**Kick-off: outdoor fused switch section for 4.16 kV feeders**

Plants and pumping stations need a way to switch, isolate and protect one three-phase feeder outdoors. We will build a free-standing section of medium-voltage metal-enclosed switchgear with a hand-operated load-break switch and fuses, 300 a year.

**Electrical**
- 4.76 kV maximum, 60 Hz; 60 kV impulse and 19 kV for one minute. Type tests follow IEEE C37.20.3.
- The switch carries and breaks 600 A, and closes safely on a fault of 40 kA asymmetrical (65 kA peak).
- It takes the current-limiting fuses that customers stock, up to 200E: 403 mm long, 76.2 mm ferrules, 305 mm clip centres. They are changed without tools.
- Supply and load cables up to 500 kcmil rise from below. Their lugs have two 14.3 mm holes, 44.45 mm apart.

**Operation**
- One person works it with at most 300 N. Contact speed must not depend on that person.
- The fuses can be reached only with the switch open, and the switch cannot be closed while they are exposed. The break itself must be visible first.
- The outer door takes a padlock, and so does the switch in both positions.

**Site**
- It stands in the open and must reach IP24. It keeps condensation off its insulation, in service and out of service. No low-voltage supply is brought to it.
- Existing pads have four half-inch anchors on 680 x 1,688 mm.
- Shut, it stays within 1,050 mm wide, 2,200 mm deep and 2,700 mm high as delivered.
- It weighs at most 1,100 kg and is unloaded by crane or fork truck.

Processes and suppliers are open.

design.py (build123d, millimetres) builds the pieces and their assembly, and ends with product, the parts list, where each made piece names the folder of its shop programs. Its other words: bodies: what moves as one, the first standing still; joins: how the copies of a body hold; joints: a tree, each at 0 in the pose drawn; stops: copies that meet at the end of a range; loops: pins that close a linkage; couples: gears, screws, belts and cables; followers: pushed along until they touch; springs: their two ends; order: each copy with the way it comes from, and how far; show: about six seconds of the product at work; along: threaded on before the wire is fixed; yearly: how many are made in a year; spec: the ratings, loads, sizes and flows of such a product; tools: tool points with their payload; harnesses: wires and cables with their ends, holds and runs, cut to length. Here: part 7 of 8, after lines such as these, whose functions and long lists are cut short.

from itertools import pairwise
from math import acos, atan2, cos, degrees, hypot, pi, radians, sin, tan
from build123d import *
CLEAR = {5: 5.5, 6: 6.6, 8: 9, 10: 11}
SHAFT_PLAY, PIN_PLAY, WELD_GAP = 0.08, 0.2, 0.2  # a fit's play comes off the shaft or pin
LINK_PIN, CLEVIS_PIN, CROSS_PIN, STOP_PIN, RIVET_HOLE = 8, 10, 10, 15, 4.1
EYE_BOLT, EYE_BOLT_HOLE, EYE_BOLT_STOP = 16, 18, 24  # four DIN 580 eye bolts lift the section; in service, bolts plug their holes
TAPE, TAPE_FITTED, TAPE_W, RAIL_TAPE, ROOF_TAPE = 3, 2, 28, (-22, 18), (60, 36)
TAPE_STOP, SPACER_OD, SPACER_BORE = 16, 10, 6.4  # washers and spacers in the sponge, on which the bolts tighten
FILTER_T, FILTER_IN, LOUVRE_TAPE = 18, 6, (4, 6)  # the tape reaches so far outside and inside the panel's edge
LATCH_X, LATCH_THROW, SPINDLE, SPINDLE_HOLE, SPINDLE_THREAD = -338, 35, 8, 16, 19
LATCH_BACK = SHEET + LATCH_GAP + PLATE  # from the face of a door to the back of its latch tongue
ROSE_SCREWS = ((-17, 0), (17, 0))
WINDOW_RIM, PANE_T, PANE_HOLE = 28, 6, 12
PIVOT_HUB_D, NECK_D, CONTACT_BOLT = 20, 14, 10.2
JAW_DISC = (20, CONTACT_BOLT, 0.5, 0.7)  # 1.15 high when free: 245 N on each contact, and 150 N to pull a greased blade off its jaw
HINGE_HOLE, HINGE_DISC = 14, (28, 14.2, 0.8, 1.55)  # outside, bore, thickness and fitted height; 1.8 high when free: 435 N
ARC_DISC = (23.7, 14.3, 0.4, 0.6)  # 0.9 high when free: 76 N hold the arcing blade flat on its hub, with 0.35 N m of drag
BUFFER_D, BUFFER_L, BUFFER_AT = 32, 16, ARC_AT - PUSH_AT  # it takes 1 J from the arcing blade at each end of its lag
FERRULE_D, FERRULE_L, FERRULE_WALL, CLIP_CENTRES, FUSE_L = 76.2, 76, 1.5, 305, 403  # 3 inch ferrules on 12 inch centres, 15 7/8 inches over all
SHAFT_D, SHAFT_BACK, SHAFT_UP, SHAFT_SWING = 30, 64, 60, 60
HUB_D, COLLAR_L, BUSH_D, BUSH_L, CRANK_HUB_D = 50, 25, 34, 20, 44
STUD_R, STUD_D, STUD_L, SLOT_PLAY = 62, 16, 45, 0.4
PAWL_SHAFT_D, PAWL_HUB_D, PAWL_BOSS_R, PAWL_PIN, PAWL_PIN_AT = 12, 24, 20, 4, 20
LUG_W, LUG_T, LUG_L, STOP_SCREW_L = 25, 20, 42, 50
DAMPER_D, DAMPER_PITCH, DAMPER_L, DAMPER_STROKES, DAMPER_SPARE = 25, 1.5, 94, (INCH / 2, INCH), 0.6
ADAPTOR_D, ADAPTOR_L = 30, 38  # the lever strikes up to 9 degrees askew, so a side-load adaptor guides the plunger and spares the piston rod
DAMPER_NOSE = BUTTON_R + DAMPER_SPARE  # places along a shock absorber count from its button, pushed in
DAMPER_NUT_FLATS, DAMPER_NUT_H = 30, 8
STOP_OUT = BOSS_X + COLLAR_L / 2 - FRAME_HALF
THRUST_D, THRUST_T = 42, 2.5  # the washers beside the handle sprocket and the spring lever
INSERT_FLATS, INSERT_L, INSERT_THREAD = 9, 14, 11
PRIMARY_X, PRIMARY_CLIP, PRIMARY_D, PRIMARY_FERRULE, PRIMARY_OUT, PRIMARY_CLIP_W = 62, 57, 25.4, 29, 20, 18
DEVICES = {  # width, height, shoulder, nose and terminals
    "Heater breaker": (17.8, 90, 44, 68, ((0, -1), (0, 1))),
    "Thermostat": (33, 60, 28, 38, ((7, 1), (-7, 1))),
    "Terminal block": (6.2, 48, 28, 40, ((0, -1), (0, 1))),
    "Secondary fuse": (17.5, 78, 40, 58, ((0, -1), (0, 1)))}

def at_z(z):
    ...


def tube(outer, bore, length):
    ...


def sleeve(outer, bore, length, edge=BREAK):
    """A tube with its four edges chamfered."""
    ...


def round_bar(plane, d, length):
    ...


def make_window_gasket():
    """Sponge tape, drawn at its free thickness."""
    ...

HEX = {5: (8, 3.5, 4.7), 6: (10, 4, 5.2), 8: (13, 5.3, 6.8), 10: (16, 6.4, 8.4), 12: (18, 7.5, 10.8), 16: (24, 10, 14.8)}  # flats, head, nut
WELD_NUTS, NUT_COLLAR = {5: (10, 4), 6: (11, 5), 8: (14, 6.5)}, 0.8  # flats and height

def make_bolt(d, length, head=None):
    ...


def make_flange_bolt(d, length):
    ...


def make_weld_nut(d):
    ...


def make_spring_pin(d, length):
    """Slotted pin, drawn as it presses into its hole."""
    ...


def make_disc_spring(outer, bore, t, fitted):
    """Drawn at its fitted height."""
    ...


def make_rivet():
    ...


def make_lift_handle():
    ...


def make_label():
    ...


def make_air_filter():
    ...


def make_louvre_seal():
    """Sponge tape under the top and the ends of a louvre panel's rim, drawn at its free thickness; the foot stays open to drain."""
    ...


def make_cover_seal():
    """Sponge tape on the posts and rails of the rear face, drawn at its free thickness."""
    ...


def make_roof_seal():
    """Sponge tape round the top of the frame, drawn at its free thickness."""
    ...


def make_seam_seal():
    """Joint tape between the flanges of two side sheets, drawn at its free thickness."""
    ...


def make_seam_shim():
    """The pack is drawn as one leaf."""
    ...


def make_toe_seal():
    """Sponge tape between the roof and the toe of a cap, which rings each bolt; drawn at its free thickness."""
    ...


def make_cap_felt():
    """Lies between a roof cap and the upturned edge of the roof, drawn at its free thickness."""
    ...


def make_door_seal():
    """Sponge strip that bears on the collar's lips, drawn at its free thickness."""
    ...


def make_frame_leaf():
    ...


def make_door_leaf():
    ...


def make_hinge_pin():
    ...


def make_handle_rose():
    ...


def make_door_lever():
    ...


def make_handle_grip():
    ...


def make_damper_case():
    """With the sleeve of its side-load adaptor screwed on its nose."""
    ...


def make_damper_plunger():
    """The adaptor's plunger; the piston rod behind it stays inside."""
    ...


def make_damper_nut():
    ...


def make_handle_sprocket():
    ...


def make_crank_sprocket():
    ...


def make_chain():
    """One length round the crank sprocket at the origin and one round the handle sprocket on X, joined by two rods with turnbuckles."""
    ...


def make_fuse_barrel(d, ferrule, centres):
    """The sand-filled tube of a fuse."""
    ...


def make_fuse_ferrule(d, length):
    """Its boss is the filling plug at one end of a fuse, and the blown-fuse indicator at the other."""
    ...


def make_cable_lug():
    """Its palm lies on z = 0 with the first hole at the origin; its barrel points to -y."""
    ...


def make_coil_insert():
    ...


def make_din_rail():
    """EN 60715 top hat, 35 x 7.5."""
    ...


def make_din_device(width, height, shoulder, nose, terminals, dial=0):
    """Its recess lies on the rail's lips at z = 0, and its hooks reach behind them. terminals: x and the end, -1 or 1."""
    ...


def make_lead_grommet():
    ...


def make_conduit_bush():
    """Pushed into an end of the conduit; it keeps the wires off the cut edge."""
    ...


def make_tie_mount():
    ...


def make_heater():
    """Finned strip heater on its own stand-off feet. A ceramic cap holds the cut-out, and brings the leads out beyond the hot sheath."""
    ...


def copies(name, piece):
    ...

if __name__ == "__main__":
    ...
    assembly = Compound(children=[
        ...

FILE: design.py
        *copies("Drive stud", round_bar(at_z(0), STUD_D + 0.08, STUD_L)),  # Drive stud
        *copies("Cross pin", make_spring_pin(CROSS_PIN, HUB_D)),  # Cross pin
        *copies("Pawl pin", make_spring_pin(PAWL_PIN, PAWL_HUB_D)),  # Pawl pin
        *copies("Lock pin", make_spring_pin(PAWL_PIN, PAWL_HUB_D)),  # Lock pin
        *copies("Rivet", make_rivet()),  # Rivet
        *copies("Flange bolt M8x20", make_flange_bolt(8, 20)),  # Flange bolt M8x20
        *copies("Flange bolt M8x25", make_flange_bolt(8, 25)),  # Flange bolt M8x25
        *copies("Flange bolt M8x30", make_flange_bolt(8, 30)),  # Flange bolt M8x30
        *copies("Flange bolt M6x16", make_flange_bolt(6, 16)),  # Flange bolt M6x16
        *copies("Weld nut M5", make_weld_nut(5)),  # Weld nut M5
        *copies("Weld nut M6", make_weld_nut(6)),  # Weld nut M6
        *copies("Weld nut M8", make_weld_nut(8)),  # Weld nut M8
        *copies("Stop washer", tube(TAPE_STOP, CLEAR[8], TAPE_FITTED)),  # Stop washer
        *copies("Stop ring", tube(EYE_BOLT_STOP, EYE_BOLT + 1, TAPE_FITTED)),  # Stop ring
        *copies("Thrust washer", tube(THRUST_D, SHAFT_D + 0.1, THRUST_T)),  # Thrust washer
        *copies("Louvre spacer", tube(SPACER_OD, SPACER_BORE, FILTER_T)),  # Louvre spacer
        *copies("Window spacer", tube(SPACER_OD, SPACER_BORE, TAPE_FITTED + PANE_T)),  # Window spacer
        *copies("Lag screw 12x100", make_bolt(12, 100, head=(19, 8))),  # Lag screw 12x100
        *copies("Sealing washer M8", tube(19, 8.4, 2)),  # Sealing washer M8
        *copies("Sealing washer M16", tube(32, 16.5, 3)),  # Sealing washer M16
        *copies("Lock washer M6", tube(11, 6.4, 0.7)),  # Lock washer M6
        *copies("Conical washer M8", tube(18, 8.4, 2)),  # Conical washer M8
        *copies("Conical washer M10", tube(23, 10.5, 2.5)),  # Conical washer M10
        *copies("Conical washer M12", tube(29, 13, 3)),  # Conical washer M12
        *copies("Contact spring", make_disc_spring(*JAW_DISC)),  # Contact spring
        *copies("Hinge spring", make_disc_spring(*HINGE_DISC)),  # Hinge spring
        *copies("Pivot spring", make_disc_spring(*ARC_DISC)),  # Pivot spring
        *copies("Bush", sleeve(BUSH_D + 0.08, SHAFT_D, BUSH_L, 0.4)),  # Bush
        *copies("Buffer", tube(BUFFER_D, NECK_D - PIN_PLAY, BUFFER_L)),  # Buffer
        *copies("Lift handle", make_lift_handle()),  # Lift handle
        *copies("Warning label", make_label()),  # Warning label
        *copies("Air filter", make_air_filter()),  # Air filter
        *copies("Cover seal", make_cover_seal()),  # Cover seal
        *copies("Roof seal", make_roof_seal()),  # Roof seal
        *copies("Seam seal", make_seam_seal()),  # Seam seal
        *copies("Seam shim", make_seam_shim()),  # Seam shim
        *copies("Toe seal", make_toe_seal()),  # Toe seal
        *copies("Louvre seal", make_louvre_seal()),  # Louvre seal
        *copies("Window gasket", make_window_gasket()),  # Window gasket
        *copies("Cap felt", make_cap_felt()),  # Cap felt
        *copies("Door seal", make_door_seal()),  # Door seal
        *copies("Frame leaf", make_frame_leaf()),  # Frame leaf
        *copies("Door leaf", make_door_leaf()),  # Door leaf
        *copies("Hinge pin", make_hinge_pin()),  # Hinge pin
        *copies("Handle rose", make_handle_rose()),  # Handle rose
        *copies("Door lever", make_door_lever()),  # Door lever
        *copies("Handle grip", make_handle_grip()),  # Handle grip
        *copies("Damper case", make_damper_case()),  # Damper case
        *copies("Damper plunger", make_damper_plunger()),  # Damper plunger
        *copies("Short damper case", make_damper_case()),  # Short damper case
        *copies("Short damper plunger", make_damper_plunger()),  # Short damper plunger
        *copies("Damper nut", make_damper_nut()),  # Damper nut
        *copies("Handle sprocket", make_handle_sprocket()),  # Handle sprocket
        *copies("Crank sprocket", make_crank_sprocket()),  # Crank sprocket
        *copies("Chain", make_chain()),  # Chain
        *copies("Power fuse", make_fuse_barrel(FERRULE_D, FERRULE_L, FUSE_L - FERRULE_L)),  # Power fuse
        *copies("Power ferrule", make_fuse_ferrule(FERRULE_D, FERRULE_L)),  # Power ferrule
        *copies("Primary fuse", make_fuse_barrel(PRIMARY_D, PRIMARY_FERRULE, 2 * PRIMARY_CLIP)),  # Primary fuse
        *copies("Primary ferrule", make_fuse_ferrule(PRIMARY_D, PRIMARY_FERRULE)),  # Primary ferrule
        *copies("Coil insert", make_coil_insert()),  # Coil insert
        *copies("Cable lug", make_cable_lug()),  # Cable lug
        *copies("DIN rail", make_din_rail()),  # DIN rail
        *copies("Heater breaker", make_din_device(*DEVICES["Heater breaker"])),  # Heater breaker
        *copies("Thermostat", make_din_device(*DEVICES["Thermostat"], dial=22)),  # Thermostat
        *copies("Terminal block", make_din_device(*DEVICES["Terminal block"])),  # Terminal block
        *copies("Heater", make_heater()),  # Heater
        *copies("Secondary fuse", make_din_device(*DEVICES["Secondary fuse"])),  # Secondary fuse
        *copies("Tie mount", make_tie_mount()),  # Tie mount
        *copies("Lead grommet", make_lead_grommet()),  # Lead grommet
        *copies("Conduit bush", make_conduit_bush()),  # Conduit bush
    ])


# ================================================================ Product
def made(name, material, finish, **more):
    return {name: {"folder": name.lower().replace(" ", "_"), "material": material, "finish": finish, **more}}


def unit(name, material, finish, grams, *threads):
    return {"bought": name, "material": material, "finish": finish, "grams": grams, **({"threads": threads} if threads else {})}


def thread(male, d, pitch, start, length):
    return {"male": male, "d": d, "pitch": pitch, "from": start, "to": (*start[:2], start[2] + length)}


def hinge_joint(name, on, at, axis, **more):
    return {"name": name, "type": "hinge", "on": on, "moves": name, "at": at, "axis": axis, **more}


STEEL, TURNING_STEEL, CORE_STEEL, COPPER = "mild steel S235", "free-cutting steel 11SMnPb30", "electrical steel M400-50A", "copper ETP"
GREY, BLUE, DARK, ZINC, SILVER, RED = "#cbcbcd paint", "#92a7b7 paint", "dark grey paint", "zinc steel", "silver", "#a3302a plastic"
DOOR_HANDLE = "padlockable quarter-turn L-handle with gasket, friction spring and 8 mm square spindle"
DAMPER = "self-compensating hydraulic shock absorber M25x1.5, stroke 25.4, 136 J, with return spring and side-load adaptor for 25 degrees"
SHORT_DAMPER = "self-compensating hydraulic shock absorber M25x1.5, stroke 12.7, 90 J, with return spring and side-load adaptor for 25 degrees"
POWER_FUSE = "current-limiting fuse 5.5 kV 200E, 50 kA, 3 inch ferrules on 12 inch centres, 403 long"
PRIMARY_FUSE = "current-limiting fuse 5.5 kV 1E, 25.4 x 143"

product = {
    "name": "Outdoor 5 kV metal-enclosed fused load interrupter switchgear",
    "yearly": 300,
    "pieces": {
        **made("Skid", "pine", "pine"),
        **made("Base end", STEEL, GREY),
        **made("Base side", STEEL, GREY),
        **made("Base cross", STEEL, GREY),
        **made("Floor", STEEL, GREY),
        **made("Corner post A", STEEL, GREY),
        **made("Corner post B", STEEL, GREY),
        **made("Middle post", STEEL, GREY),
        **made("Hinge post", STEEL, GREY),
        **made("Operator post", STEEL, GREY),
        **made("Handle cheek", STEEL, GREY),
        **made("Index bracket", STEEL, GREY),
        **made("Top rail", STEEL, GREY),
        **made("Cover rail", STEEL, GREY),
        **made("Side rail", STEEL, GREY),
        **made("Mounting rail", STEEL, GREY),
        **made("Clip angle", STEEL, GREY),
        **made("Earth lug", STEEL, GREY),
        **made("Rear side A", STEEL, GREY),
        **made("Rear side B", STEEL, GREY),
        **made("Front side A", STEEL, GREY),
        **made("Front side B", STEEL, GREY),
        **made("Roof cap", STEEL, GREY),
        **made("Header", STEEL, GREY),
        **made("Sill", STEEL, GREY),
        **made("Jamb A", STEEL, GREY),
        **made("Jamb B", STEEL, GREY),
        **made("Weather door", STEEL, GREY),
        **made("Rod guide", STEEL, GREY),
        **made("Fuse door", STEEL, GREY),
        **made("Door keeper", STEEL, GREY),
        **made("Fuse rack", STEEL, GREY),
        **made("Kick panel", STEEL, GREY),
        **made("Window panel", STEEL, GREY),
        **made("Window frame", STEEL, GREY),
        **made("Control plate", STEEL, GREY),
        **made("Roof", STEEL, BLUE),
        **made("Upper vent panel", STEEL, BLUE),
        **made("Lower vent panel", STEEL, BLUE),
        **made("Upper cover", STEEL, BLUE),
        **made("Lower cover", STEEL, BLUE),
        **made("Louvre panel", "steel DC01", BLUE),
        **made("Heater guard", "galvanised steel DX51D", ZINC),
        **made("Gland plate", "aluminium 5052-H32", "aluminium"),
        **made("Window pane", "PC", "clear"),
        **made("Latch tongue", STEEL, ZINC),
        **made("Latch rod", STEEL, ZINC),
        **made("Wind stay", STEEL, ZINC),
        **made("Main shaft", "steel C45", ZINC),
        **made("Shaft arm", STEEL, ZINC),
        **made("Flag carrier", STEEL, ZINC),
        **made("Closed flag", "steel DC01", "red paint", folder="flag"),
        **made("Open flag", "steel DC01", "green paint", folder="flag"),
        **made("Handle shaft", STEEL, ZINC),
        **made("Collar", STEEL, ZINC),
        **made("Shaft plate", STEEL, ZINC),
        **made("Crank arm", STEEL, ZINC),
        **made("Spring lever", STEEL, ZINC),
        **made("Stop lever", STEEL, ZINC),
        **made("Crank hub", STEEL, ZINC),
        **made("Rod eye", STEEL, ZINC),
        **made("Spring rod", STEEL, ZINC),
        **made("Handle", STEEL, ZINC),
        **made("Interlock cam", STEEL, ZINC),
        **made("Interlock pawl", STEEL, ZINC),
        **made("Switch frame", STEEL, DARK),
        **made("Fuse channel", STEEL, DARK),
        **made("Stop lug", STEEL, DARK, threads=[{"male": False, "d": 10, "pitch": 1.5, "from": (0, -LUG_T / 2, STOP_OUT), "to": (0, LUG_T / 2, STOP_OUT)}]),
        **made("Damper lug", STEEL, DARK),
        **made("Link pin", TURNING_STEEL, ZINC),
        **made("Clevis pin", TURNING_STEEL, ZINC),
        **made("Index pin", "alloy steel 42CrMo4", ZINC),
        **made("Spring seat", TURNING_STEEL, ZINC),
        **made("Insulator cap", TURNING_STEEL, ZINC),
        **made("Main blade", COPPER, SILVER),
        **made("Arcing blade", COPPER, SILVER),
        **made("Chute bracket", COPPER, SILVER),
        **made("Phase bar", COPPER, SILVER),
        **made("Load bar", COPPER, SILVER),
        **made("Ground bar", COPPER, SILVER),
        **made("Hinge terminal", "brass CC754S", SILVER),
        **made("Jaw terminal", "brass CC754S", SILVER),
        **made("Blade spacer", "brass C360", "brass"),
        **made("Jaw spacer", "brass C360", "brass"),
        **made("Pivot hub", "brass C360", SILVER),
        **made("Pawl hub", STEEL, ZINC),
        **made("Index sleeve", "brass C360", "brass"),
        **made("Bearing", "bronze CuSn12", "bronze"),
        **made("Trunnion", "bronze CuSn12", "bronze"),
        **made("Pushrod", "GPO-3 laminate", RED),
        **made("Barrier", "GPO-3 laminate", RED),
        **made("Lower partition", "GPO-3 laminate", RED),
        **made("Upper partition", "GPO-3 laminate", RED),
        **made("Jaw guard", "GPO-3 laminate", RED),
        **made("Cable support", "GPO-3 laminate", RED),
        **made("Tie rod", "pultruded GRP", RED),
        **made("Insulator", "porcelain", "#6b3a28 glaze"),
        **made("Cement", "cement", "grey plastic"),
        **made("Chute half A", "melamine", "#e6e0cc plastic"),
        **made("Chute half B", "melamine", "#e6e0cc plastic"),
        **made("Arcing tip", "tungsten-copper contact", "copper"),
        **made("Arcing contact", "phosphor bronze", "phosphor bronze", flexible=True),
        **made("Fuse clip", "phosphor bronze", SILVER),
        **made("Main spring", "spring steel", ZINC),
        **made("Arcing spring", "stainless spring steel 301", "stainless steel"),
        **made("Index spring", "stainless steel 304", "stainless steel"),
        **made("Core stack", CORE_STEEL, "black paint"),
        **made("Core yoke", CORE_STEEL, "black paint"),
        **made("Core strap", STEEL, ZINC),
        **made("Core foot", STEEL, ZINC),
        **made("Secondary winding", "copper winding", "copper"),
        **made("Primary winding", "copper winding", "copper"),
        **made("Secondary tail", COPPER, "copper"),
        **made("Primary tail", COPPER, "copper"),
        **made("Coil casting", "cast epoxy", "#7a3b26 plastic"),
        **made("Primary clip", "phosphor bronze", SILVER),
        **made("Primary tab", COPPER, SILVER),
        **made("Stay lug", STEEL, GREY),
        **made("Stay post", STEEL, GREY),
        **made("Pawl finger", STEEL, ZINC),
        **made("Pawl shaft", STEEL, ZINC),
        **made("Buffer hub", "brass C360", "brass"),
        **made("Lifting block", STEEL, GREY),
        **made("Handle brace", STEEL, GREY),
        **made("Ground stand", STEEL, GREY),
        **made("Control box", STEEL, GREY),
        **made("Control cover", STEEL, GREY),
        **made("Conduit", STEEL, GREY),
        **made("Conduit clip", STEEL, GREY),
        **made("Lock arm", STEEL, ZINC),
        **made("Lock link", STEEL, ZINC),
        **made("Lock lever", STEEL, ZINC),
        **made("Lock shaft", STEEL, ZINC),
        **made("Lock hub", STEEL, ZINC),
        **made("Arm pin", TURNING_STEEL, ZINC),
        **made("Hinge sleeve", "stainless steel 303", "stainless steel"),
        **made("Bearing half", "bronze CuSn12", "bronze"),
        **made("Spring stay", STEEL, ZINC),
        **made("Spring yoke", STEEL, ZINC),
        **made("Stop pin", TURNING_STEEL, ZINC),
        **made("Contact tip", "tungsten-copper contact", "copper"),
        **made("Backing spring", "stainless steel 304", "stainless steel"),
        "Insulating bolt M5x30": unit("glass-filled polyamide hexagon bolt DIN 34810 M5x30", "PA6-GF30 V0", "white plastic", 1,
                                      thread(True, 5, 0.8, (0, 0, 0), -30)),
        "Insulating nut M5": unit("glass-filled polyamide hexagon nut DIN 34814 M5", "PA6-GF30 V0", "white plastic", 0.25,
                                  thread(False, 5, 0.8, (0, 0, 0), HEX[5][2])),
        "Bolt M6x20": {"bought": "ISO4017 M6x20"},
        "Bolt M6x90": {"bought": "ISO4017 M6x90"},
        "Bolt M8x14": {"bought": "ISO4017 M8x14"},
        "Bolt M8x25": {"bought": "ISO4017 M8x25"},
        "Bolt M8x40": {"bought": "ISO4017 M8x40"},
        "Bolt M10x20": {"bought": "ISO4017 M10x20"},
        "Bolt M10x25": {"bought": "ISO4017 M10x25"},
        "Bolt M10x30": {"bought": "ISO4017 M10x30"},
        "Bolt M10x45": {"bought": "ISO4017 M10x45"},
        "Bolt M10x50": {"bought": "ISO4017 M10x50"},
        "Bolt M10x80": {"bought": "ISO4017 M10x80"},
        "Bolt M10x90": {"bought": "ISO4017 M10x90"},
        "Bolt M10x100": {"bought": "ISO4017 M10x100"},
        "Bolt M12x35": {"bought": "ISO4017 M12x35"},
        "Bolt M16x30": {"bought": "ISO4017 M16x30"},
        "Earth bolt M6x16": {"bought": "ISO4017 M6x16"},
        "Nut M5": {"bought": "ISO4032 M5"},
        "Nut M6": {"bought": "ISO4032 M6"},
        "Nut M8": {"bought": "ISO4032 M8"},
        "Nut M10": {"bought": "ISO4032 M10"},
        "Nut M12": {"bought": "ISO4032 M12"},
        "Locknut M10": {"bought": "ISO7040 M10"},
        "Washer M8": {"bought": "ISO7089 M8"},
        "Washer M10": {"bought": "ISO7089 M10"},
        "Washer M12": {"bought": "ISO7089 M12"},
        "Pan screw M5x10": {"bought": "ISO7045 M5x10"},
        "Pan screw M5x16": {"bought": "ISO7045 M5x16"},
        "Pan screw M6x30": {"bought": "ISO7045 M6x30"},
        "Button screw M6x16": {"bought": "ISO7380 M6x16"},
        "Socket screw M6x25": {"bought": "ISO4762 M6x25"},
        "E-clip 6": {"bought": "DIN6799 6"},
        "E-clip 8": {"bought": "DIN6799 8"},
        "E-clip 12": {"bought": "DIN6799 12"},
        "Drive stud": unit("centre-grooved pin ISO 8742 16x45", "steel", ZINC, 70),
        "Cross pin": unit("slotted spring pin ISO 8752 10x50", "spring steel", "blackened steel", 19),
        "Pawl pin": unit("slotted spring pin ISO 8752 4x24", "spring steel", "blackened steel", 1.5),
        "Lock pin": unit("slotted spring pin ISO 8752 4x24", "spring steel", "blackened steel", 1.5),
        "Rivet": {"bought": "RIVET 4x6.3"},
        "Flange bolt M8x20": unit("serrated hexagon flange bolt DIN 6921 M8x20", "steel", ZINC, 16, thread(True, 8, 1.25, (0, 0, 0), -20)),
        "Flange bolt M8x25": unit("serrated hexagon flange bolt DIN 6921 M8x25", "steel", ZINC, 18, thread(True, 8, 1.25, (0, 0, 0), -25)),
        "Flange bolt M8x30": unit("serrated hexagon flange bolt DIN 6921 M8x30", "steel", ZINC, 20, thread(True, 8, 1.25, (0, 0, 0), -30)),
        "Flange bolt M6x16": unit("serrated hexagon flange bolt DIN 6921 M6x16", "steel", ZINC, 7, thread(True, 6, 1, (0, 0, 0), -16)),
        "Weld nut M5": unit("hexagon weld nut DIN 929 M5, plain", "steel", GREY, 1.7, thread(False, 5, 0.8, (0, 0, 0), WELD_NUTS[5][1])),
        "Weld nut M6": unit("hexagon weld nut DIN 929 M6, plain", "steel", GREY, 2.5, thread(False, 6, 1, (0, 0, 0), WELD_NUTS[6][1])),
        "Weld nut M8": unit("hexagon weld nut DIN 929 M8, plain", "steel", GREY, 5.3, thread(False, 8, 1.25, (0, 0, 0), WELD_NUTS[8][1])),
        "Stop washer": unit("washer DIN 1441 9 x 16 x 2", "steel", ZINC, 2),
        "Stop ring": unit("shim ring DIN 988 17 x 24 x 2", "steel", ZINC, 3.5),
        "Thrust washer": unit("support washer DIN 988 30 x 42 x 2.5", "spring steel", "blackened steel", 13),
        "Louvre spacer": unit("spacer 10 x 6.4 x 18", "stainless steel", "stainless steel", 6.6),
        "Window spacer": unit("spacer 10 x 6.4 x 8", "stainless steel", "stainless steel", 2.9),
        "Lag screw 12x100": unit("hexagon lag screw DIN 571 12x100", "steel", ZINC, 85, thread(True, 12, -5, (0, 0, -30), -70)),
        "Sealing washer M8": unit("bonded EPDM sealing washer M8", "stainless steel", "stainless steel", 3),
        "Sealing washer M16": unit("bonded EPDM sealing washer M16", "stainless steel", "stainless steel", 11),
        "Lock washer M6": unit("serrated lock washer DIN 6798 M6", "spring steel", ZINC, 0.35),
        "Conical washer M8": unit("conical spring washer DIN 6796 M8", "spring steel", ZINC, 3),
        "Conical washer M10": unit("conical spring washer DIN 6796 M10", "spring steel", ZINC, 6),
        "Conical washer M12": unit("conical spring washer DIN 6796 M12", "spring steel", ZINC, 12),
        "Contact spring": unit("disc spring DIN 2093 C 20 x 10.2 x 0.5", "stainless spring steel 301", "stainless steel", 0.9),
        "Hinge spring": unit("disc spring DIN 2093 C 28 x 14.2 x 0.8", "stainless spring steel 301", "stainless steel", 2.9),
        "Pivot spring": unit("disc spring, K series, 23.7 x 14.3 x 0.4", "stainless spring steel 301", "stainless steel", 0.9),
        "Bush": unit("wrapped bronze bush ISO 3547 30 x 34 x 20", "bronze", "bronze", 33),
        "Buffer": unit("polyurethane tube ISO 10069-1 32 x 13.5, 90 Shore A, 16 long", "polyurethane rubber", "#c8641e rubber", 13),
        "Lift handle": unit("bridge handle, 117 centres", "PA6-GF30", "black plastic", 65),
        "Warning label": unit("self-adhesive high-voltage warning label", "PVC", "white plastic", 4),
        "Air filter": unit("washable open-cell air filter pad 788 x 98 x 18", "foam", "black rubber", 60),
        "Cover seal": unit("self-adhesive EPDM sponge tape 3 thick, 8 m", "foam", "black rubber", 120),
        "Roof seal": unit("self-adhesive EPDM sponge tape 3 thick, 5.3 m", "foam", "black rubber", 125),
        "Seam seal": unit("self-adhesive expanding foam joint tape 10 wide, for joints of 1 to 7, 2.2 m", "foam", "grey rubber", 15),
        "Seam shim": unit("pack of four slotted shims 26 x 26 x 1 for M8", "steel", ZINC, 16),
        "Toe seal": unit("self-adhesive EPDM sponge tape 3 thick, 1.9 m", "foam", "black rubber", 40),
        "Louvre seal": unit("self-adhesive EPDM sponge tape 3 thick, 1 m", "foam", "black rubber", 5),
        "Window gasket": unit("self-adhesive EPDM sponge tape 3 thick, 1.6 m", "foam", "black rubber", 25),
        "Cap felt": unit("self-adhesive felt strip 14 x 2", "felt", "grey felt", 15),
        "Door seal": unit("soft self-adhesive EPDM sponge strip 19 x 12, 5.3 m", "foam", "black rubber", 200),
        "Frame leaf": unit("weld-on loose-pin hinge 100 x 80, frame leaf", "steel", GREY, 120),
        "Door leaf": unit("weld-on loose-pin hinge 100 x 80, door leaf", "steel", GREY, 120),
        "Hinge pin": unit("knurled hinge pin 6.5 x 100", "stainless steel", "stainless steel", 28),
        "Handle rose": unit(DOOR_HANDLE, "zinc", "chrome", 120, *(thread(False, 5, 0.8, (*at, 0), 9) for at in ROSE_SCREWS)),
        "Door lever": unit(DOOR_HANDLE, "zinc", "chrome", 260, thread(False, 6, 1, (0, 0, -LATCH_BACK), SPINDLE_THREAD)),
        "Handle grip": unit("vinyl grip for flat bar 32 x 10", "PVC", "black plastic", 40),
        "Damper case": unit(DAMPER, "steel", "blackened steel", 290, thread(True, DAMPER_D, DAMPER_PITCH, (0, 0, DAMPER_NOSE + ADAPTOR_L), DAMPER_L)),
        "Damper plunger": unit(DAMPER, "steel", "chrome", 35),
        "Short damper case": unit(SHORT_DAMPER, "steel", "blackened steel", 290, thread(True, DAMPER_D, DAMPER_PITCH, (0, 0, DAMPER_NOSE + ADAPTOR_L), DAMPER_L)),
        "Short damper plunger": unit(SHORT_DAMPER, "steel", "chrome", 35),
        "Damper nut": unit("thin hexagon nut M25x1.5", "steel", ZINC, 18, thread(False, DAMPER_D, DAMPER_PITCH, (0, 0, 0), DAMPER_NUT_H)),
        "Handle sprocket": unit("sprocket ANSI 40, 24 teeth, with hub", "steel", "blackened steel", 560),
        "Crank sprocket": unit("weld-on plate sprocket ANSI 40, 24 teeth", "steel", "blackened steel", 350),
        "Chain": unit("roller chain ANSI 40 with two turnbuckles", "steel", "blackened steel", 1200),
        "Power fuse": unit(POWER_FUSE, "G10 laminate", "#d8d2bc plastic", 4200),
        "Power ferrule": unit(POWER_FUSE, "copper", SILVER, 300),
        "Primary fuse": unit(PRIMARY_FUSE, "G10 laminate", "#d8d2bc plastic", 90),
        "Primary ferrule": unit(PRIMARY_FUSE, "copper", SILVER, 30),
        "Coil insert": unit("closed hexagon moulding insert DIN 16903 M5", "brass", "brass", 5, thread(False, 5, 0.8, (0, 0, 0), -INSERT_THREAD)),
        "Cable lug": unit("compression lug 500 kcmil, NEMA two-hole", "copper", SILVER, 330),
        "DIN rail": unit("DIN rail EN 60715 35 x 7.5 x 75", "steel", ZINC, 25),
        "Heater breaker": unit("miniature circuit breaker, one pole, 120 V 6 A", "PA6 V0", "light grey plastic", 110),
        "Thermostat": unit("enclosure thermostat 0 to 60 C, 120 V 10 A", "PA6 V0", "light grey plastic", 45),
        "Terminal block": unit("terminal block 4 mm2", "PA6 V0", "blue plastic", 10),
        "Heater": unit("finned strip heater 120 V 250 W with thermal cut-out and PTFE leads", "stainless steel", "stainless steel", 750),
        "Secondary fuse": unit("finger-safe fuse holder for DIN rail, with fuse 10 x 38 gG, 120 V 10 A", "PA6 V0", "light grey plastic", 65),
        "Tie mount": unit("adhesive cable tie mount 28 x 28", "PA6", "white plastic", 2),
        "Lead grommet": unit("grommet for hole 14 and panel 2, bore 8", "silicone", "black rubber", 1.4),
        "Conduit bush": unit("push-in insulating bush for 16 mm conduit", "PA6", "black plastic", 0.6),
    },
